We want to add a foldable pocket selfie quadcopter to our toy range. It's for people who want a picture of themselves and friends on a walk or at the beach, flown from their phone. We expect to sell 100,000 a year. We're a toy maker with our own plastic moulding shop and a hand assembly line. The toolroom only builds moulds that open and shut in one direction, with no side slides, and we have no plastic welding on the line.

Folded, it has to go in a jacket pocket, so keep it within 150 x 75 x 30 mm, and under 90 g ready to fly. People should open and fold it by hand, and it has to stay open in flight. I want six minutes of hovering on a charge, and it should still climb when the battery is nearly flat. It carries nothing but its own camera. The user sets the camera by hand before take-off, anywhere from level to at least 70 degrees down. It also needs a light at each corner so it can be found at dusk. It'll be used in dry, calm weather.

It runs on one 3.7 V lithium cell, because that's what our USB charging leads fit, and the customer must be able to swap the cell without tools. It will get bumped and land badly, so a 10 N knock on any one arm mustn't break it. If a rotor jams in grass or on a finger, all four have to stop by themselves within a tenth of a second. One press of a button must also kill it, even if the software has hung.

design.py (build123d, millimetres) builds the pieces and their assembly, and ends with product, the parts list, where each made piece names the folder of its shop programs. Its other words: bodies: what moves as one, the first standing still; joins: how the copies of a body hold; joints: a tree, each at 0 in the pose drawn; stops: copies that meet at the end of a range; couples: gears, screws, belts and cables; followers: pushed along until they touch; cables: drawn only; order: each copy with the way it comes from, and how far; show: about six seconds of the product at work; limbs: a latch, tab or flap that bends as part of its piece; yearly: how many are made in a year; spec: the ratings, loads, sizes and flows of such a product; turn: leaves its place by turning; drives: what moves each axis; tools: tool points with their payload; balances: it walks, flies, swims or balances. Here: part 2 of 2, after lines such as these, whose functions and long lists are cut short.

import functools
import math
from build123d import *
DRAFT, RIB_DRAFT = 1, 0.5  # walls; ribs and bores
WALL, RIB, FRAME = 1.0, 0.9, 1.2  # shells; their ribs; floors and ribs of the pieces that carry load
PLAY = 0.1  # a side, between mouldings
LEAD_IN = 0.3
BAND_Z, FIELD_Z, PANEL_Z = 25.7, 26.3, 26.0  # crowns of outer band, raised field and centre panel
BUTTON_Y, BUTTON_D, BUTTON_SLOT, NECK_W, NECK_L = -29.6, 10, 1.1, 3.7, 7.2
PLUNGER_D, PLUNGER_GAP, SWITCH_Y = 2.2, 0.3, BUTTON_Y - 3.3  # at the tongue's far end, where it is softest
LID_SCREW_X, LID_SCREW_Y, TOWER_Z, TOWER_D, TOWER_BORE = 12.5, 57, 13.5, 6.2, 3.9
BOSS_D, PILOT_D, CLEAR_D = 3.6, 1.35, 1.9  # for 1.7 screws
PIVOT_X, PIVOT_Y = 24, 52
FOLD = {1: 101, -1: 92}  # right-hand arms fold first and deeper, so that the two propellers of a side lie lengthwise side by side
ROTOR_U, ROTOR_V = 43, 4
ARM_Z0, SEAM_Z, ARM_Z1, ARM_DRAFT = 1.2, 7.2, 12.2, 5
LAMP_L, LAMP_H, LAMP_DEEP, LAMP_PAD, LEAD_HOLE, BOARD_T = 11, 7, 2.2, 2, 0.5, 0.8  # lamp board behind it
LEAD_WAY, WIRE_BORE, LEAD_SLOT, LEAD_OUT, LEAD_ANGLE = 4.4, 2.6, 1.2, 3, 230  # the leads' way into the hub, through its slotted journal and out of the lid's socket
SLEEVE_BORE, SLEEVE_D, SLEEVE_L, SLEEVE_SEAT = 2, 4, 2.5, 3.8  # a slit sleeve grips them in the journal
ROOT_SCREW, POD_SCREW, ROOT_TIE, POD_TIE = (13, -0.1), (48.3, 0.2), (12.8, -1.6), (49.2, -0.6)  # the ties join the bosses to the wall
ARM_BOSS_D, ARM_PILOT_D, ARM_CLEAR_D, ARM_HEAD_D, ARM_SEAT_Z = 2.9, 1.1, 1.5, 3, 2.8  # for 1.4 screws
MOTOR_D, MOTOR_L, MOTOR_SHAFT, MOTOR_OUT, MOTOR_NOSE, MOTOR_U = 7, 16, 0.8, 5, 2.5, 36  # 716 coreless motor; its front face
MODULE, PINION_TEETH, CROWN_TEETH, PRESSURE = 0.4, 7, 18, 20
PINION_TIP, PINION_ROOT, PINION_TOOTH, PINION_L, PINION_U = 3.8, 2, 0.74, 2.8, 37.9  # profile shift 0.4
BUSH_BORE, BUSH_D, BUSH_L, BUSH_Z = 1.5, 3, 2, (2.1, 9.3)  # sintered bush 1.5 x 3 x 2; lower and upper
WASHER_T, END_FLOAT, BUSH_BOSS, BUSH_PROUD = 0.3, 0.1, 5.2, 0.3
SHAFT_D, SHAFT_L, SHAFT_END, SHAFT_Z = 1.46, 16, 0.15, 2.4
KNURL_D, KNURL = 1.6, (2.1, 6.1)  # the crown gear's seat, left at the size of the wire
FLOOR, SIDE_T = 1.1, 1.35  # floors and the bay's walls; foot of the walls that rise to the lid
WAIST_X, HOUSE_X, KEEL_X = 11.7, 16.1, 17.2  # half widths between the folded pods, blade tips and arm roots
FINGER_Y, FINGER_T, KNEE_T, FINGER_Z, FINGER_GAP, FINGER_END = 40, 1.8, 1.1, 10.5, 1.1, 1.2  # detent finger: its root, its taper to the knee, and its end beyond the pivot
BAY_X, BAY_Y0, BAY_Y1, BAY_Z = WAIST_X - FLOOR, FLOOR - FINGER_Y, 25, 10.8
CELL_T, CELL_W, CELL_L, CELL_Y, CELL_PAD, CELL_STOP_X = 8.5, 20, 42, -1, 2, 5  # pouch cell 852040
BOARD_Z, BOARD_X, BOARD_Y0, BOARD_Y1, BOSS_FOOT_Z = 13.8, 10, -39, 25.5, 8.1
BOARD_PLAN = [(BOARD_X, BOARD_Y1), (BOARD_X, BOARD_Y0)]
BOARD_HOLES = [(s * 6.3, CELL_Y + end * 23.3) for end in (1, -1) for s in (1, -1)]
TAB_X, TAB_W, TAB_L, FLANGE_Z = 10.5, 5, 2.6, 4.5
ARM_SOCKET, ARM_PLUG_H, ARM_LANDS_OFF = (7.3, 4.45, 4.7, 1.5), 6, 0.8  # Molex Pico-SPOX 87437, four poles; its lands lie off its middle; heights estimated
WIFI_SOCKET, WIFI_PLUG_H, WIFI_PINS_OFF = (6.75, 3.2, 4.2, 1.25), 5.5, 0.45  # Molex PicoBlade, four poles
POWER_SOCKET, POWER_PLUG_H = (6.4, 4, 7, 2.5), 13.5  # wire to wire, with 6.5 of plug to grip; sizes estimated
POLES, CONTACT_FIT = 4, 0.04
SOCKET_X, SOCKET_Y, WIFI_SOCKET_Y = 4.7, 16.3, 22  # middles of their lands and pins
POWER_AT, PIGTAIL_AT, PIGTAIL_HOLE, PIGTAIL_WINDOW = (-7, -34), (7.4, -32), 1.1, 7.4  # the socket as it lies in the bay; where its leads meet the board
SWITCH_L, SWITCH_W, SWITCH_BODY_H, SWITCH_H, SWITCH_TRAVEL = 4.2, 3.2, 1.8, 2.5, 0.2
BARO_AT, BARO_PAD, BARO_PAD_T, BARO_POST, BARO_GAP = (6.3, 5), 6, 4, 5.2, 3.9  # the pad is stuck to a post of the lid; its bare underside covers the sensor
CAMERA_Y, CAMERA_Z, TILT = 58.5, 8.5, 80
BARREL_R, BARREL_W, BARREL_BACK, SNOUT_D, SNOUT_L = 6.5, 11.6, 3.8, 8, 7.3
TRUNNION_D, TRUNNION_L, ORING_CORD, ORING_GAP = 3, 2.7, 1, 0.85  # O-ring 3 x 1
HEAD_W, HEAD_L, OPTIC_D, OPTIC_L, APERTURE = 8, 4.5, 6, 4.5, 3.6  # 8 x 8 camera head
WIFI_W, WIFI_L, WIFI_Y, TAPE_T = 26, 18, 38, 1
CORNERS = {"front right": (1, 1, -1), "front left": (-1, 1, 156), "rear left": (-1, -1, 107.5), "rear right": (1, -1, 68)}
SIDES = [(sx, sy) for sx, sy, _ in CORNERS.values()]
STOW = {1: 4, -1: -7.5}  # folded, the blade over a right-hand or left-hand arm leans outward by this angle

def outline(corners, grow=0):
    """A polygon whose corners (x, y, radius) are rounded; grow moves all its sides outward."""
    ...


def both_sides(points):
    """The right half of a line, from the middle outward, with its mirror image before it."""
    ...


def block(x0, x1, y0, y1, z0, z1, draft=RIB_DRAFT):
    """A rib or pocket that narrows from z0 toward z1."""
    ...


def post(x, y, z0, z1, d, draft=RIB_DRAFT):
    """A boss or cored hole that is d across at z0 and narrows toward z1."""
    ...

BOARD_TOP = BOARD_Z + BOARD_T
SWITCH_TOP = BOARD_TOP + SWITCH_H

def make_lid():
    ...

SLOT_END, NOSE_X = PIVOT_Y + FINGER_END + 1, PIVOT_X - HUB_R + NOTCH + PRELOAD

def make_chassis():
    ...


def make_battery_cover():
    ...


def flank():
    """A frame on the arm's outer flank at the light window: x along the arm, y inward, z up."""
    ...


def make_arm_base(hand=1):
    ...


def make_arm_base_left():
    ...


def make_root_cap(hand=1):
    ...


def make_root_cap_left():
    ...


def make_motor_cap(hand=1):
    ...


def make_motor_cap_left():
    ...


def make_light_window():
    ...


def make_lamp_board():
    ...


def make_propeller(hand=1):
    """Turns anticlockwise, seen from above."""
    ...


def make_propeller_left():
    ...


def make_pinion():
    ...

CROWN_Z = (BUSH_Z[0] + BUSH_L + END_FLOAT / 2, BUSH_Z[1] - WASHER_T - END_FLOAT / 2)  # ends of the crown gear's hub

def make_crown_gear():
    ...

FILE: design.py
def make_rotor_shaft():  # hardened and ground, with a knurled seat for the crown gear
    r, seat = SHAFT_D / 2, KNURL_D / 2
    with BuildPart() as shaft:
        with BuildSketch(Plane.XZ):
            Polygon((0, 0), (r - SHAFT_END, 0), (r, SHAFT_END), (r, KNURL[0]), (seat, KNURL[0] + SHAFT_END), (seat, KNURL[1] - SHAFT_END), (r, KNURL[1]),
                    (r, SHAFT_L - SHAFT_END), (r - SHAFT_END, SHAFT_L), (0, SHAFT_L), align=None)
        revolve(axis=Axis.Z)
    return shaft.part


# ---------------------------------------------------------------- camera holder, flight board and pads

def holder_pocket(grow=0):
    """Seat of the camera head and its lens barrel, open to the rear; z is the line of sight."""
    seat = HEAD_L - BARREL_BACK
    half = (HEAD_W + PLAY) / 2 + grow
    return block(-half, half, -half, half, seat + grow, -BARREL_BACK - 1, -RIB_DRAFT) + post(0, 0, seat - 1, seat + OPTIC_L + 0.3 + grow, OPTIC_D + 0.4 + 2 * grow)


def make_camera_holder():
    with BuildPart() as holder:
        with BuildSketch(Plane.XY):
            with Locations((0, BARREL_R / 2)):
                Rectangle(BARREL_W - 0.3, BARREL_R)
            Polygon((-BARREL_W / 2, 0), (BARREL_W / 2, 0), (BARREL_W / 2, 2.6), (BARREL_W / 2 - 0.15, BARREL_R), (0.15 - BARREL_W / 2, BARREL_R), (-BARREL_W / 2, 2.6), align=None)
            Rectangle(BARREL_W + 2 * TRUNNION_L, TRUNNION_D / 2, align=(Align.CENTER, Align.MIN))
        revolve(axis=Axis.X)
        ends = holder.edges().filter_by(GeomType.CIRCLE).sort_by(Axis.X)
        chamfer([ends[0], ends[-1]], LEAD_IN)
        for end in (BARREL_R + 1, -BARREL_R - 1):
            add(block(BARREL_W / 2, BARREL_W, -BARREL_R, BARREL_R, 0, end, -DRAFT) - Solid.make_cylinder(TRUNNION_D / 2, BARREL_W, Plane.YZ), mode=Mode.SUBTRACT)
            add(block(-BARREL_W, -BARREL_W / 2, -BARREL_R, BARREL_R, 0, end, -DRAFT) - Solid.make_cylinder(TRUNNION_D / 2, BARREL_W, Plane.ZY), mode=Mode.SUBTRACT)
        split(bisect_by=Plane.XY.offset(-BARREL_BACK))
        add(post(0, 0, 0, SNOUT_L, SNOUT_D))
        add(holder_pocket(), mode=Mode.SUBTRACT)
        add(post(0, 0, SNOUT_L, HEAD_L - BARREL_BACK + OPTIC_L, APERTURE + 1.6, 20), mode=Mode.SUBTRACT)
    return holder.part


def make_flight_board():
    with BuildPart() as board:
        with BuildSketch():
            add(outline([(x, y, 0) for x, y in both_sides(BOARD_PLAN)]))
            with Locations(BOARD_HOLES):
                Circle(CLEAR_D / 2, mode=Mode.SUBTRACT)
            with Locations((0, WIFI_SOCKET_Y)), GridLocations(WIFI_SOCKET[3], 0, POLES, 1):
                Circle(LEAD_HOLE / 2, mode=Mode.SUBTRACT)
            with Locations(PIGTAIL_AT), GridLocations(0, POWER_SOCKET[3], 1, 2):
                Circle(PIGTAIL_HOLE / 2, mode=Mode.SUBTRACT)
        extrude(amount=BOARD_T)
    return board.part


PAD_R = 1
# The pads of cell and barometer are soft and open-celled, adhesive on top only, and squeezed by 25 to 35% over cell and sensor
PADS = {"Cell pad": (12, 20, CELL_PAD), "Wi-Fi tape": (20, 12, TAPE_T), "Barometer pad": (BARO_PAD, BARO_PAD, BARO_PAD_T)}


def pad(wide, long, thick):
    with BuildPart() as foam:
        with BuildSketch():
            RectangleRounded(wide, long, PAD_R)
        extrude(amount=thick)
    return foam.part


def make_cell_pad():
    return pad(*PADS["Cell pad"])


def make_wifi_tape():
    return pad(*PADS["Wi-Fi tape"])


def make_barometer_pad():
    return pad(*PADS["Barometer pad"])


# ---------------------------------------------------------------- bought parts

UP, DOWN = (Align.CENTER, Align.CENTER, Align.MIN), (Align.CENTER, Align.CENTER, Align.MAX)


def make_motor_can():
    with BuildPart() as can:
        Cylinder(MOTOR_D / 2, MOTOR_L, align=DOWN)
        fillet(can.edges().group_by(Axis.Z)[-1], 0.4)
        Cylinder(MOTOR_NOSE / 2, 0.5, align=UP)
        with Locations((0, 0, -MOTOR_L)):
            Cylinder(MOTOR_D / 2 - 0.5, 0.8, mode=Mode.SUBTRACT)  # the brush cap lies inside the rim
        with Locations((0, 0, 0.5)):
            Hole(MOTOR_SHAFT / 2 + 0.03, MOTOR_L - 1.5)
    return can.part


def make_motor_shaft():
    with BuildPart() as shaft:
        with Locations((0, 0, MOTOR_OUT)):
            Cylinder(MOTOR_SHAFT / 2, MOTOR_OUT + MOTOR_L - 3, align=DOWN)
        chamfer(shaft.edges().group_by(Axis.Z)[-1], 0.1)
    return shaft.part


def ring(bore, d, long, edge=0):
    with BuildPart() as part:
        Cylinder(d / 2, long, align=UP)
        if edge:
            chamfer(part.edges().filter_by(GeomType.CIRCLE), edge)
        Hole(bore / 2)
    return part.part


def make_bush():
    return ring(BUSH_BORE, BUSH_D, BUSH_L, 0.2)


def make_thrust_washer():
    return ring(BUSH_BORE + 0.1, BUSH_D, WASHER_T)


def make_lead_sleeve():
    with BuildPart() as sleeve:
        add(ring(SLEEVE_BORE, SLEEVE_D, SLEEVE_L))
        Box(SLEEVE_D, PLAY, SLEEVE_L, align=(Align.MIN, Align.CENTER, Align.MIN), mode=Mode.SUBTRACT)  # slit, turned away from the journal's slot
    return sleeve.part


def make_o_ring():
    with BuildPart() as o_ring:
        Torus((TRUNNION_D + ORING_CORD) / 2, ORING_CORD / 2)
    return o_ring.part


def screw(d, long):
    """Pan-head thread-forming screw with a cross recess."""
    head, high = 1.9 * d, 0.83 * d
    with BuildPart() as part:
        with BuildSketch(Plane.XZ):
            add(outline([(0, -long, 0), (0.1 * d, -long, 0), (d / 2, 0.8 * d - long, 0), (d / 2, 0, 0), (head / 2, 0, 0), (head / 2, high, 0.45 * d), (0, high, 0)]))
        revolve(axis=Axis.Z)
        with BuildSketch(Plane.XY.offset(high)):
            Rectangle(d, d / 4)
            Rectangle(d / 4, d)
        extrude(amount=-high / 2, mode=Mode.SUBTRACT)
    return part.part


def socket(long, wide, high, pitch, pins_off=None):
    """A shroud with a keyway in one wall; pins that go through the board stand off its middle."""
    with BuildPart() as part:
        Box(long, wide, high, align=UP)
        with Locations((0, 0, 1.2)):
            Box(long - 1, wide - 1, high, align=UP, mode=Mode.SUBTRACT)
        with Locations((0, wide / 2, 2)):
            Box(pitch, 1.2, high, align=UP, mode=Mode.SUBTRACT)
        if pins_off:
            with Locations((0, -pins_off)), GridLocations(pitch, 0, POLES, 1):
                Cylinder((LEAD_HOLE - PLAY) / 2, BOARD_T + 1, align=DOWN)
    return part.part


def plug(long, wide, high, pitch, mated):
    with BuildPart() as part:
        with Locations((0, 0, 1.2)):
            Box(long - 1 + CONTACT_FIT, wide - 1 + CONTACT_FIT, mated - 1.2, align=UP)
        with Locations((0, 0, high + 0.1)):
            Box(long - 0.2, wide - 0.4, mated - high - 0.1, align=UP)
        with Locations((0, wide / 2 - 0.5, 2.2)):
            Box(pitch - 0.2, 0.8, mated - 2.2, align=UP)  # key
    return part.part


def make_switch_body():
    with BuildPart() as body:
        Box(SWITCH_L, SWITCH_W, SWITCH_BODY_H, align=UP)
        with Locations((0, 0, SWITCH_BODY_H)):
            Hole(1.15, 0.8 + SWITCH_TRAVEL)
    return body.part


def make_switch_stem():
    with BuildPart() as stem:
        with Locations((0, 0, SWITCH_H)):
            Cylinder(1.1, SWITCH_H - SWITCH_BODY_H + 0.8, align=DOWN)
    return stem.part


def make_cell():
    with BuildPart() as cell:
        Box(CELL_W, CELL_L, CELL_T, align=UP)
        fillet(cell.edges().filter_by(Axis.Y), CELL_T * 0.3)
        chamfer(cell.faces().sort_by(Axis.Y)[-1].edges(), 0.4)
    return cell.part


def make_wifi_board():
    with BuildPart() as board:
        Box(WIFI_W, WIFI_L, BOARD_T, align=UP)
        with Locations((-2, -2, BOARD_T)):
            Box(15, 11, 1.8, align=UP)  # shield can
        with Locations((0, WIFI_L / 2 - 2, BOARD_T)):
            Box(11, 3, 1.2, align=UP)  # ribbon socket
    return board.part


def make_camera_head():
    with BuildPart() as head:
        Box(HEAD_W, HEAD_W, HEAD_L, align=DOWN)
        Cylinder(OPTIC_D / 2, OPTIC_L, align=UP)
        with Locations((0, 0, OPTIC_L)):
            CounterSinkHole(0.8, 1.6, 0.9, 120)
    return head.part


# ---------------------------------------------------------------- places

def on_arm(sx, sy, u, v, z):
    return [sx * (PIVOT_X + u), sy * (PIVOT_Y + v), z]


def arm_place(sx, sy):
    return Location(on_arm(sx, sy, 0, 0, 0), (0, 0, 90 - 90 * sx))


def rotor_place(sx, sy, z=0, angle=0):
    return Location(on_arm(sx, sy, ROTOR_U, ROTOR_V, z), (0, 0, angle))


def motor_place(sx, sy, u):
    return Plane(on_arm(sx, sy, u, ROTOR_V, SEAM_Z), x_dir=(0, 0, -1), z_dir=(sx, 0, 0)).location


def flank_place(sx, sy):
    at, angle = flank().position, flank().orientation.Z
    return Location(on_arm(sx, sy, at.X, at.Y, at.Z), (0, 0, sx * sy * angle + 90 - 90 * sy))


def socket_place(x, y):
    """Pole 1 lies innermost on both sides."""
    return Location((x, y, BOARD_TOP), (0, 0, 180 if x < 0 else 0)) * Location((0, ARM_LANDS_OFF, 0))


def from_below(x, y, z):
    return Location((x, y, z), (180, 0, 0))


RIGHT, LEFT = SIDES[0::2], SIDES[1::2]  # arms of each hand
WIFI_PLACE = Location((0, WIFI_SOCKET_Y + WIFI_PINS_OFF, BOARD_TOP))
POWER_Z = WALL + POWER_SOCKET[1] / 2
POWER_PLACE = Plane((*POWER_AT, POWER_Z), x_dir=(0, 1, 0), z_dir=(1, 0, 0)).location
CAMERA = Location((0, CAMERA_Y, CAMERA_Z), (-90, 0, 0))

if __name__ == "__main__":
    window, lamp, can, motor_shaft, pinion = make_light_window(), make_lamp_board(), make_motor_can(), make_motor_shaft(), make_pinion()
    crown, shaft, bush, washer, o_ring = make_crown_gear(), make_rotor_shaft(), make_bush(), make_thrust_washer(), make_o_ring()
    arm_screw, body_screw, sleeve = screw(1.4, 8), screw(1.7, 6), make_lead_sleeve()
    lead_socket, lead_plug = socket(*ARM_SOCKET), plug(*ARM_SOCKET, ARM_PLUG_H)
    blades = list(CORNERS.values())
    assembly = Compound(children=[
        Location() * make_chassis(),  # Chassis-1
        Location() * make_lid(),  # Lid-1
        Location() * make_battery_cover(),  # Battery cover-1
        *[arm_place(*s) * make_arm_base() for s in RIGHT],  # Arm base
        *[arm_place(*s) * make_arm_base_left() for s in LEFT],  # Arm base left
        *[arm_place(*s) * make_root_cap() for s in RIGHT],  # Root cap
        *[arm_place(*s) * make_root_cap_left() for s in LEFT],  # Root cap left
        *[arm_place(*s) * make_motor_cap() for s in RIGHT],  # Motor cap
        *[arm_place(*s) * make_motor_cap_left() for s in LEFT],  # Motor cap left
        *[arm_place(*s) * Location((0, 0, ARM_Z1)) * sleeve for s in SIDES],  # Lead sleeve
        *[rotor_place(sx, sy, 0, a) * make_propeller() for sx, sy, a in blades[0::2]],  # Propeller
        *[rotor_place(sx, sy, 0, a) * make_propeller_left() for sx, sy, a in blades[1::2]],  # Propeller left
        *[flank_place(*s) * window for s in SIDES],  # Light window
        *[flank_place(*s) * Location((0, LAMP_DEEP + BOARD_T, 0), (90, 0, 0)) * lamp for s in SIDES],  # Lamp board
        *[motor_place(*s, MOTOR_U) * can for s in SIDES],  # Motor
        *[motor_place(*s, MOTOR_U) * motor_shaft for s in SIDES],  # Motor shaft
        *[motor_place(*s, PINION_U) * pinion for s in SIDES],  # Pinion
        *[rotor_place(*s) * crown for s in SIDES],  # Crown gear
        *[rotor_place(*s, SHAFT_Z) * shaft for s in SIDES],  # Rotor shaft
        *[rotor_place(*s, z) * bush for z in BUSH_Z for s in SIDES],  # Bush
        *[rotor_place(*s, CROWN_Z[1]) * washer for s in SIDES],  # Thrust washer
        *[from_below(*on_arm(*s, *at, ARM_SEAT_Z)) * arm_screw for at in (ROOT_SCREW, POD_SCREW) for s in SIDES],  # Arm screw
        *[from_below(sx * LID_SCREW_X, sy * LID_SCREW_Y, TOWER_Z - FRAME) * body_screw for sx, sy in SIDES],  # Lid screw
        *[Location((x, y, BOARD_TOP)) * body_screw for x, y in BOARD_HOLES],  # Board screw
        Location((0, 0, BOARD_Z)) * make_flight_board(),  # Flight board-1
        *[socket_place(sx * SOCKET_X, sy * SOCKET_Y) * lead_socket for sx, sy in SIDES],  # Lead socket
        *[socket_place(sx * SOCKET_X, sy * SOCKET_Y) * lead_plug for sx, sy in SIDES],  # Lead plug
        WIFI_PLACE * socket(*WIFI_SOCKET, WIFI_PINS_OFF),  # Wi-Fi socket-1
        WIFI_PLACE * plug(*WIFI_SOCKET, WIFI_PLUG_H),  # Wi-Fi plug-1
        POWER_PLACE * socket(*POWER_SOCKET),  # Battery socket-1
        POWER_PLACE * plug(*POWER_SOCKET, POWER_PLUG_H),  # Battery plug-1
        Location((0, SWITCH_Y, BOARD_TOP)) * make_switch_body(),  # Switch-1
        Location((0, SWITCH_Y, BOARD_TOP)) * make_switch_stem(),  # Switch stem-1
        Location((*BARO_AT, BOARD_TOP + BARO_GAP - BARO_PAD_T)) * make_barometer_pad(),  # Barometer pad-1
        Location((0, CELL_Y, WALL)) * make_cell(),  # Cell-1
        Location((0, CELL_Y, BAY_Z - CELL_PAD)) * make_cell_pad(),  # Cell pad-1
        Location((0, WIFI_Y, FLOOR)) * make_wifi_tape(),  # Wi-Fi tape-1
        Location((0, WIFI_Y, FLOOR + TAPE_T)) * make_wifi_board(),  # Wi-Fi board-1
        CAMERA * make_camera_holder(),  # Camera holder-1
        CAMERA * Location((0, 0, HEAD_L - BARREL_BACK)) * make_camera_head(),  # Camera head-1
        *[Location((s * (BARREL_W + ORING_GAP) / 2, CAMERA_Y, CAMERA_Z), (0, 90, 0)) * o_ring for s in (1, -1)],  # O-ring
    ])


# ---------------------------------------------------------------- the product

RATIO = CROWN_TEETH / PINION_TEETH
SHELL = "#d9d2bf plastic"
MOTOR = "coreless motor 7 x 16, shaft 0.8 with knurled end, 3.7 V, 70000 rpm, 0.52 ohm, 1.3 A in hover, 1.8 A at full thrust"
SWITCH = "tactile switch 4.2 x 3.2 x 2.5, surface mount, 1.6 N"
Z, BELOW = [0, 0, 1], [0, 0, -1]


def stowed(sx, sy, angle):
    """How far a rotor turns on before its arm folds, so that its blades lie lengthwise."""
    hand = sx * sy
    return (90 - STOW[hand] + FOLD[hand] - hand * angle) % 180


def arm_leads(name, sx, sy):
    """Two motor leads (26 AWG) and two lamp leads: along the arm, up through the journal and over to their plug."""
    arm, leads, top, plug_y = f"{name} arm", [], BOARD_TOP + ARM_PLUG_H, SOCKET_Y + sx * sy * ARM_LANDS_OFF
    place = lambda body, u, v, z, du, dv, dz: [body, on_arm(sx, sy, u, v, z), [sx * du, sy * dv, dz]]
    inboard = lambda x, y, z, dx, dy, dz: ["body", [sx * x, sy * y, z], [sx * dx, sy * dy, dz]]
    colours = ("red", "blue") if sx * sy > 0 else ("white", "black")  # plus and minus of clockwise and anticlockwise motors
    out = Vector(1, 0).rotate(Axis.Z, LEAD_ANGLE)
    for k, colour in enumerate((*colours, "red", "black")):
        s = 1 - 2 * (k % 2)
        du, dv = (0.47 * s, 0) if k < 2 else (0, 0.66 * s)  # its place in the sleeve
        if k < 2:
            way = [place(arm, MOTOR_U - MOTOR_L + 0.4, ROTOR_V, SEAM_Z + 1.3 * s, -1, 0, 0), place(arm, ROOT_SCREW[0], 2.6, SEAM_Z + 1.2 + 0.6 * s, -1, -0.25, 0),
                   place(arm, 3.6, 0, SEAM_Z + 1.1 + du, -1, -0.1, 0)]
        else:
            pad = (flank() * Location((0, LAMP_DEEP + BOARD_T, s * LAMP_PAD))).position
            way = [place(arm, pad.X, pad.Y, pad.Z, -0.4, -1, 0), place(arm, 4, 0.8 + 0.4 * s, SEAM_Z + 1.4 + 0.4 * s, -1, -0.3, 0.1)]
        lane, pin, high = (k - 1.5) * WALL, SOCKET_X + (k - 1.5) * ARM_SOCKET[3], ARM_Z1 + SLEEVE_L + 3.3 + du
        way += [place(arm, du, dv, ARM_Z1 - 0.4, 0, 0, 1), place(arm, du, dv, ARM_Z1 + SLEEVE_L, 0, 0, 1),
                place("body", 3.6 * out.X - dv * out.Y, 3.6 * out.Y + dv * out.X, high, out.X, out.Y, 0), inboard(15, 45.8 + dv, high + 0.4, -1, -0.3, 0.1),
                inboard(7 + lane, 36, top + 0.8, -0.3, -1, 0.2), inboard(pin, plug_y + 2.9, top + 2.9, 0, -1, 0), inboard(pin, plug_y, top, 0, 0, -1)]
        leads.append({"d": 0.9 if k < 2 else 0.6, "finish": f"{colour} plastic", "through": way})
    return leads


def wifi_lead(k, colour):
    x, y, top = (k - 1.5) * WIFI_SOCKET[3], WIFI_Y - WIFI_L / 2 + 0.8, BOARD_TOP + WIFI_PLUG_H
    return {"d": 0.7, "finish": f"{colour} plastic", "through": [
        ["body", [x, y, FLOOR + TAPE_T + BOARD_T], Z], ["body", [x, y - 1, top - 1], [0, -0.1, 1]],
        ["body", [x, WIFI_SOCKET_Y + 3, top + 2.6], [0, -1, 0]], ["body", [x, WIFI_SOCKET_Y, top], BELOW]]}


def power_leads(s, colour):
    """24 AWG silicone wire from cell to plug and from socket to board, in loops that let the pair be lifted out of the bay and parted with both hands."""
    (x, y), half, cell_end = POWER_AT, s * POWER_SOCKET[3] / 2, CELL_Y - CELL_L / 2
    lead = lambda *way: {"d": 1.4, "finish": f"{colour} rubber", "through": [["body", list(at), list(along)] for at, along in way]}
    return [lead(((1.6 + 0.8 * s, cell_end, 7), (0, -1, 0)), ((x + POWER_PLUG_H + 0.5, y + half + 7.6, 7), (1, 0, 0)), ((x + POWER_PLUG_H, y + half, POWER_Z), (-1, 0, 0))),
            lead(((x, y + half, POWER_Z), (-1, 0, 0)), ((x, y + half + 5.6, BAY_Z - 1.2), (1, 0, 0)),
                 ((PIGTAIL_AT[0] - 4.3, PIGTAIL_AT[1] + half, BAY_Z - 1.3), (1, 0, 0)), ((PIGTAIL_AT[0], PIGTAIL_AT[1] + half, BOARD_Z), Z))]


def moulded(folder, material="ABS", finish=SHELL):
    return {"folder": folder, "material": material, "finish": finish}


def bought(name, material, finish, grams):
    return {"bought": name, "material": material, "finish": finish, "grams": grams}


bodies = {"body": ["Chassis-1"], "camera": ["Camera holder-1", "Camera head-1", "O-ring-1", "O-ring-2"], "switch stem": ["Switch stem-1"]}
joins = [["Camera head-1", "Camera holder-1", "glue"], ["Wi-Fi tape-1", "Chassis-1", "glue"], ["Wi-Fi board-1", "Wi-Fi tape-1", "glue"],
         ["Cell pad-1", "Chassis-1", "glue"], ["Barometer pad-1", "Lid-1", "glue"], ["Battery cover-1", "Chassis-1", "snap"],
         ["Switch-1", "Flight board-1", "solder"], ["Wi-Fi socket-1", "Flight board-1", "solder"],
         ["Wi-Fi plug-1", "Wi-Fi socket-1", "press"], ["Battery plug-1", "Battery socket-1", "press"]]  # plugs are held by their contacts and come out by hand
joints = [
    {"name": "camera tilt", "type": "hinge", "on": "body", "moves": "camera", "at": [0, CAMERA_Y, CAMERA_Z], "axis": [-1, 0, 0], "range": [0, TILT],
     "holds_by": ["O-ring-1", "Chassis-1"]},
    {"name": "switch", "type": "slide", "on": "body", "moves": "switch stem", "at": [0, SWITCH_Y, SWITCH_TOP], "axis": BELOW, "range": [0, SWITCH_TRAVEL]}]
stops = [{"joint": "camera tilt", "at": 0, "between": ["Camera holder-1", "Lid-1"]}, {"joint": "camera tilt", "at": TILT, "between": ["Camera holder-1", "Chassis-1"]}]
limbs = [{"name": "power button", "of": "Lid-1", "at": [0, BUTTON_Y + NECK_L, PANEL_Z - 0.8], "axis": [1, 0, 0], "range": [0, math.degrees((PLUNGER_GAP + SWITCH_TRAVEL) / (BUTTON_Y + NECK_L - SWITCH_Y))],
          "box": [[-BUTTON_D / 2 - 0.2, BUTTON_Y - BUTTON_D / 2 - 0.2, SWITCH_TOP - 0.1], [BUTTON_D / 2 + 0.2, BUTTON_Y + NECK_L, FIELD_Z]]}]
followers = [{"joint": "switch", "between": ["Switch stem-1", "power button"], "toward": -1}]
couples, drives, cables, arm_groups, propellers = [], [], [], [], []

for n, (name, (sx, sy, angle)) in enumerate(CORNERS.items(), 1):
    hand = sx * sy
    base, root, cap, blade = (f"{piece}{'' if hand > 0 else ' left'}-{(n + 1) // 2}" for piece in ("Arm base", "Root cap", "Motor cap", "Propeller"))
    arm, rotor, motor, fold, detent = (f"{name} {word}" for word in ("arm", "rotor", "motor", "fold", "detent"))
    can, motor_shaft, pinion, crown, shaft = (f"{piece}-{n}" for piece in ("Motor", "Motor shaft", "Pinion", "Crown gear", "Rotor shaft"))
    lower_bush, upper_bush, root_screw, pod_screw, sleeve = f"Bush-{n}", f"Bush-{n + 4}", f"Arm screw-{n}", f"Arm screw-{n + 4}", f"Lead sleeve-{n}"
    bodies[arm] = [base, root, cap, can, lower_bush, upper_bush, root_screw, pod_screw, f"Light window-{n}", f"Lamp board-{n}", sleeve]
    bodies[rotor] = [shaft, crown, blade, f"Thrust washer-{n}"]  # the washer floats between gear and bush
    bodies[motor] = [motor_shaft, pinion]
    joins += [[lower_bush, base, "press"], [upper_bush, cap, "press"], [crown, shaft, "press"], [blade, shaft, "press"], [pinion, motor_shaft, "press"], [sleeve, root, "press"]]
    joins += [[cap, base, "press"], [f"Lead socket-{n}", "Flight board-1", "solder"], [f"Lead plug-{n}", f"Lead socket-{n}", "press"]]
    joints += [
        {"name": fold, "type": "hinge", "on": "body", "moves": arm, "at": on_arm(sx, sy, 0, 0, SEAM_Z), "axis": [0, 0, -hand], "range": [0, FOLD[hand]],
         "after": {rotor: stowed(sx, sy, angle)}, "holds_by": ["Chassis-1", base]},
        {"name": rotor, "type": "hinge", "on": arm, "moves": rotor, "at": on_arm(sx, sy, ROTOR_U, ROTOR_V, SEAM_Z), "axis": [0, 0, hand]},
        {"name": motor, "type": "hinge", "on": arm, "moves": motor, "at": on_arm(sx, sy, MOTOR_U, ROTOR_V, SEAM_Z), "axis": [-sy, 0, 0]}]
    stops += [{"joint": fold, "at": 0, "between": [base, "Lid-1"]}, {"joint": fold, "at": FOLD[hand], "between": [base, "Chassis-1"]}]
    couples.append({"follows": motor, "drive": rotor, "ratio": RATIO, "between": [pinion, crown]})
    drives.append({"joint": rotor, "by": [can, motor_shaft], "rated": 0.0014, "peak": 0.0018, "speed": 110000})  # on a full cell
    ends = [[sx * (KEEL_X - FINGER_T - 0.3), sy * FINGER_Y, -0.1], [sx * (NOSE_X + 2 * PLAY), sy * (PIVOT_Y + FINGER_END + 0.15), FINGER_Z + 0.1]]
    limbs.append({"name": detent, "of": "Chassis-1", "box": [list(map(min, *ends)), list(map(max, *ends))],
                  "at": [sx * (KEEL_X - PLAY - FINGER_T / 2), sy * FINGER_Y, FINGER_Z / 2], "axis": [0, 0, hand], "range": [0, 6.5]})
    followers.append({"joint": detent, "between": [detent, base], "toward": -1})
    cables += arm_leads(name, sx, sy)
    arm_groups += [
        {"group": f"shaft {n}", "steps": [{"put": [shaft]}, {"put": [crown], "from": BELOW, "travel": 10}, {"put": [f"Thrust washer-{n}"], "from": Z, "travel": 12}]},
        {"group": f"motor {n}", "steps": [{"put": [can, motor_shaft]}, {"put": [pinion], "from": [sx, 0, 0], "travel": 6}]},
        {"group": f"cap {n}", "steps": [{"put": [cap]}, {"put": [upper_bush], "from": BELOW, "travel": 8}]},
        {"group": f"arm {n}", "steps": [
            {"put": [base]}, {"put": [lower_bush], "from": Z, "travel": 10}, {"put": [f"@shaft {n}"], "from": Z, "travel": 10},
            {"put": [f"@motor {n}"], "from": Z, "travel": 20}, {"put": [f"Light window-{n}"], "from": Z, "travel": 12}, {"put": [f"Lamp board-{n}"], "from": Z, "travel": 12},
            {"put": [f"@cap {n}"], "from": Z, "travel": 15}, {"put": [pod_screw], "from": BELOW, "travel": 12},
            {"put": [root], "from": Z, "travel": 10}, {"put": [root_screw], "from": BELOW, "travel": 12}, {"put": [sleeve], "from": Z, "travel": 8}]}]
    propellers.append(blade)

copies = lambda piece, count=4: [f"{piece}-{n}" for n in range(1, count + 1)]
SPIN = 720
ready = {f"{name} rotor": SPIN + stowed(*corner) for name, corner in CORNERS.items()}
folds = lambda hand, to: {f"{name} fold": to for name, (sx, sy, _) in CORNERS.items() if sx * sy == hand}

product = {
    "name": "Folding pocket camera quadcopter",
    "yearly": 100000,
    "pieces": {
        "Chassis": moulded("chassis"), "Lid": moulded("lid"), "Battery cover": moulded("battery_cover"),
        "Arm base": moulded("arm_base"), "Arm base left": moulded("arm_base_left"),
        "Root cap": moulded("root_cap"), "Root cap left": moulded("root_cap_left"),
        "Motor cap": moulded("motor_cap"), "Motor cap left": moulded("motor_cap_left"),
        "Propeller": moulded("propeller", "PP"), "Propeller left": moulded("propeller_left", "PP"),
        "Light window": moulded("light_window", "PC", "#a09484 plastic"),
        "Pinion": moulded("pinion", "PA6", "white plastic"), "Crown gear": moulded("crown_gear", "acetal (POM)", "white plastic"),
        "Camera holder": moulded("camera_holder"),
        "Rotor shaft": {"folder": "rotor_shaft", "material": "stainless steel 420", "finish": "steel"},
        "Flight board": {"folder": "flight_board", "material": "FR4", "finish": "green"},
        "Lamp board": {"folder": "lamp_board", "material": "FR4", "finish": "green"},
        "Cell pad": {"folder": "cell_pad", "material": "foam", "finish": "black foam"},
        "Wi-Fi tape": {"folder": "wifi_tape", "material": "foam", "finish": "white foam"},
        "Barometer pad": {"folder": "barometer_pad", "material": "foam", "finish": "black foam"},
        "Motor": bought(MOTOR, "steel, nickel plated", "nickel", 2.75), "Motor shaft": bought(MOTOR, "stainless steel", "steel", 0.07),
        "Bush": bought("sintered bronze bush 1.5 x 3 x 2", "sintered bronze", "bronze", 0.07),
        "Thrust washer": bought("plastic washer 1.6 x 3 x 0.3, nylon", "nylon", "white plastic", 0.002),
        "Lead sleeve": bought("slit silicone cable sleeve 2 x 4, cut to 2.5 long", "silicone", "black rubber", 0.02),
        "O-ring": {"bought": "ORING 3x1"},
        "Arm screw": {"bought": "TAPPING 1.4x8"}, "Lid screw": {"bought": "TAPPING 1.7x6"}, "Board screw": {"bought": "TAPPING 1.7x6"},
        "Lead socket": bought("keyed header, surface mount, 4 poles, 1.5 pitch, 2.5 A (Molex Pico-SPOX 87437-0443)", "nylon", "white plastic", 0.14),
        "Lead plug": bought("keyed plug, 4 poles, 1.5 pitch, 2.5 A (Molex Pico-SPOX 87439-0400)", "nylon", "white plastic", 0.09),
        "Wi-Fi socket": bought("keyed header, 4 poles, 1.25 pitch, 1 A (Molex PicoBlade 53047-0410)", "nylon", "white plastic", 0.08),
        "Wi-Fi plug": bought("keyed plug, 4 poles, 1.25 pitch, 1 A (Molex PicoBlade 51021-0400)", "nylon", "white plastic", 0.06),
        "Battery socket": bought("keyed battery socket on flying leads, 2 solid 1.0 pins, 2.5 pitch, 9 A", "nylon", "white plastic", 0.25),
        "Battery plug": bought("keyed battery plug, 2 poles, 2.5 pitch, 9 A", "nylon", "white plastic", 0.35),
        "Switch": bought(SWITCH, "nylon", "black plastic", 0.06), "Switch stem": bought(SWITCH, "pom", "grey plastic", 0.01),
        "Cell": bought("lithium polymer pouch cell 852040, 3.7 V, 500 mAh, 25C, with 10 A protection board and thermistor", "cell in aluminium foil", "aluminium", 13.5),
        "Wi-Fi board": bought("2.4 GHz Wi-Fi video module with wire aerial, 3.7 V 0.9 W, serial port", "FR4", "blue", 2),
        "Camera head": bought("camera module 8 x 8, 0.3 megapixel, on a ribbon", "plastic", "black plastic", 0.6),
    },

    "bodies": bodies, "joins": joins, "joints": joints, "stops": stops, "couples": couples, "limbs": limbs, "followers": followers, "drives": drives,
    "tools": [{"on": "Camera head-1", "at": [0, CAMERA_Y + SNOUT_L, CAMERA_Z], "payload_kg": 0}],
    "balances": True,
    # VBAT: the cell, 3.7 V, by its plug and the flying socket to J1. It feeds only the main switch Q5 (P-channel, 15 A) and U4; its return passes the shunt R12.
    # VSW: VBAT behind Q5, 4.4 A in hover and 7.5 A at full thrust, for the motors, the Wi-Fi module (0.25 A) and the lamps.
    # +3V0: U4, enabled by VSW, 30 mA, for controller U1, inertial sensor U2 and barometer U3.
    # Stop button SW1: it turns Q5 on, and U1 holds it on through Q6. It also pulls U1's reset, so a second press drops all motor gates and Q5, even if U1 hangs.
    # Motors: low-side switches Q1 to Q4 (5 A, 20 A in pulses), by the arm leads on J2 to J5 (2.5 A), poles 1 and 2. Lamps: Q7, on poles 3 and 4.
    # A motor draws 1.8 A at most, as its duty is ramped at the start. A jammed one (5.9 A) shows on R12, and U1 stops all four within 50 ms.
    # Thrust, with 0.083 ohm in cell, protection, plug, Q5 and R12, and 0.067 ohm to each motor: 118 g at 18,700 rpm on a full cell (4.2 V),
    # 104 g half charged (3.85 V) and 98 g nearly empty (3.7 V). Hover at 80 g takes 15,400 rpm, 1.3 A and 2.7 V at each motor.
    # Wi-Fi module: supply and serial port by four leads on J6, which takes no arm's plug; the camera head hangs on its ribbon. The aerial's end is free.
    "cables": [
        *cables,
        *[wifi_lead(k, colour) for k, colour in enumerate(("red", "black", "yellow", "white"))],
        *power_leads(1, "red"), *power_leads(-1, "black"),
        {"d": 0.2, "finish": "orange plastic", "through": [  # camera ribbon
            ["body", [0, WIFI_Y + WIFI_L / 2 - 0.5, FLOOR + TAPE_T + BOARD_T + 0.6], [0, 1, 0]], ["body", [0, CAMERA_Y - 10, 10], Z],
            ["body", [0, CAMERA_Y - 7.5, 15], [0, 1, 0]], ["camera", [0, CAMERA_Y - BARREL_BACK, CAMERA_Z], [0, 1, 0]]]},
        {"d": 0.8, "finish": "grey plastic", "through": [  # aerial
            ["body", [9.5, WIFI_Y + 5, FLOOR + TAPE_T + BOARD_T], Z], ["body", [12, WIFI_Y + 1, 9], [0.3, -1, 0.6]],
            ["body", [10, WIFI_Y - 6.5, 12], [-1, -0.3, 0]], ["body", [4.5, WIFI_Y - 7, 12], [-1, 0, 0]]]},
    ],
    "order": [  # motor and lamp come with their plug on; their leads slip sideways into the root cap's slot and the slit sleeve
        *arm_groups,
        {"group": "board", "steps": [
            {"put": ["Flight board-1"]}, {"put": ["Switch-1", "Switch stem-1"], "from": Z, "travel": 6}, {"put": [*copies("Lead socket"), "Wi-Fi socket-1"], "from": Z, "travel": 8}]},
        {"group": "lid", "steps": [{"put": ["Lid-1"]}, {"put": ["Barometer pad-1"], "from": BELOW, "travel": 20}]},
        {"group": "camera", "steps": [
            {"put": ["Camera holder-1"]}, {"put": ["Camera head-1"], "from": [0, -1, 0], "travel": 12},
            {"put": ["O-ring-1"], "from": [1, 0, 0], "travel": 5}, {"put": ["O-ring-2"], "from": [-1, 0, 0], "travel": 5}]},
        {"group": "battery connector", "steps": [{"put": ["Battery socket-1"]}, {"put": ["Battery plug-1"], "from": [1, 0, 0], "travel": 8}]},
        {"put": ["Chassis-1"]},
        {"put": ["@board"], "from": Z, "travel": 20}, {"put": copies("Board screw"), "from": Z, "travel": 18},
        {"put": ["Wi-Fi tape-1"], "from": Z, "travel": 26}, {"put": ["Wi-Fi board-1"], "from": Z, "travel": 26}, {"put": ["@camera"], "from": Z, "travel": 25},
        *[{"put": [f"@arm {n}"], "from": Z, "travel": 26} for n in range(1, 5)],
        {"put": [*copies("Lead plug"), "Wi-Fi plug-1"], "from": Z, "travel": 12},
        {"put": ["@lid"], "from": Z, "travel": 26}, {"put": copies("Lid screw"), "from": BELOW, "travel": 20},
        {"put": propellers, "from": Z, "travel": 14},
        {"put": ["Cell pad-1"], "from": BELOW, "travel": 12}, {"put": ["Cell-1"], "from": BELOW, "travel": 12}, {"put": ["@battery connector"], "from": BELOW, "travel": 15},
        {"put": ["Battery cover-1"], "turn": {"at": [0, BAY_Y0 - TAB_L, FLOOR + 0.6], "axis": [-1, 0, 0], "angle": 10}, "path": [[0, 3.6, -0.7], [0, 3.6, -12]]},
    ],
    "show": [
        {"move": {"power button": limbs[0]["range"][1]}, "seconds": 0.2}, {"move": {"power button": 0}, "light": True, "seconds": 0.2},
        {"move": {**ready, "camera tilt": 45}, "seconds": 2.2, "steady": True},
        {"move": {**folds(1, FOLD[1]), "camera tilt": 0}, "seconds": 0.9}, {"move": folds(-1, FOLD[-1]), "seconds": 0.9},
        {"move": folds(-1, 0), "seconds": 0.8}, {"move": folds(1, 0), "seconds": 0.8}],
    "spec": {"grams": 75, "volts": 3.7, "watts": 16, "run_hours": 0.1,
             "loads": [{"on": "Motor cap-1", "newtons": 10, "way": BELOW, "at": on_arm(1, 1, MOTOR_U, ROTOR_V, ARM_Z1)},  # a knock on a pod, twelve times the weight
                       {"on": "Arm base-2", "newtons": 10, "way": Z, "at": on_arm(-1, -1, MOTOR_U, ROTOR_V, ARM_Z0)}]},  # a landing on one
}
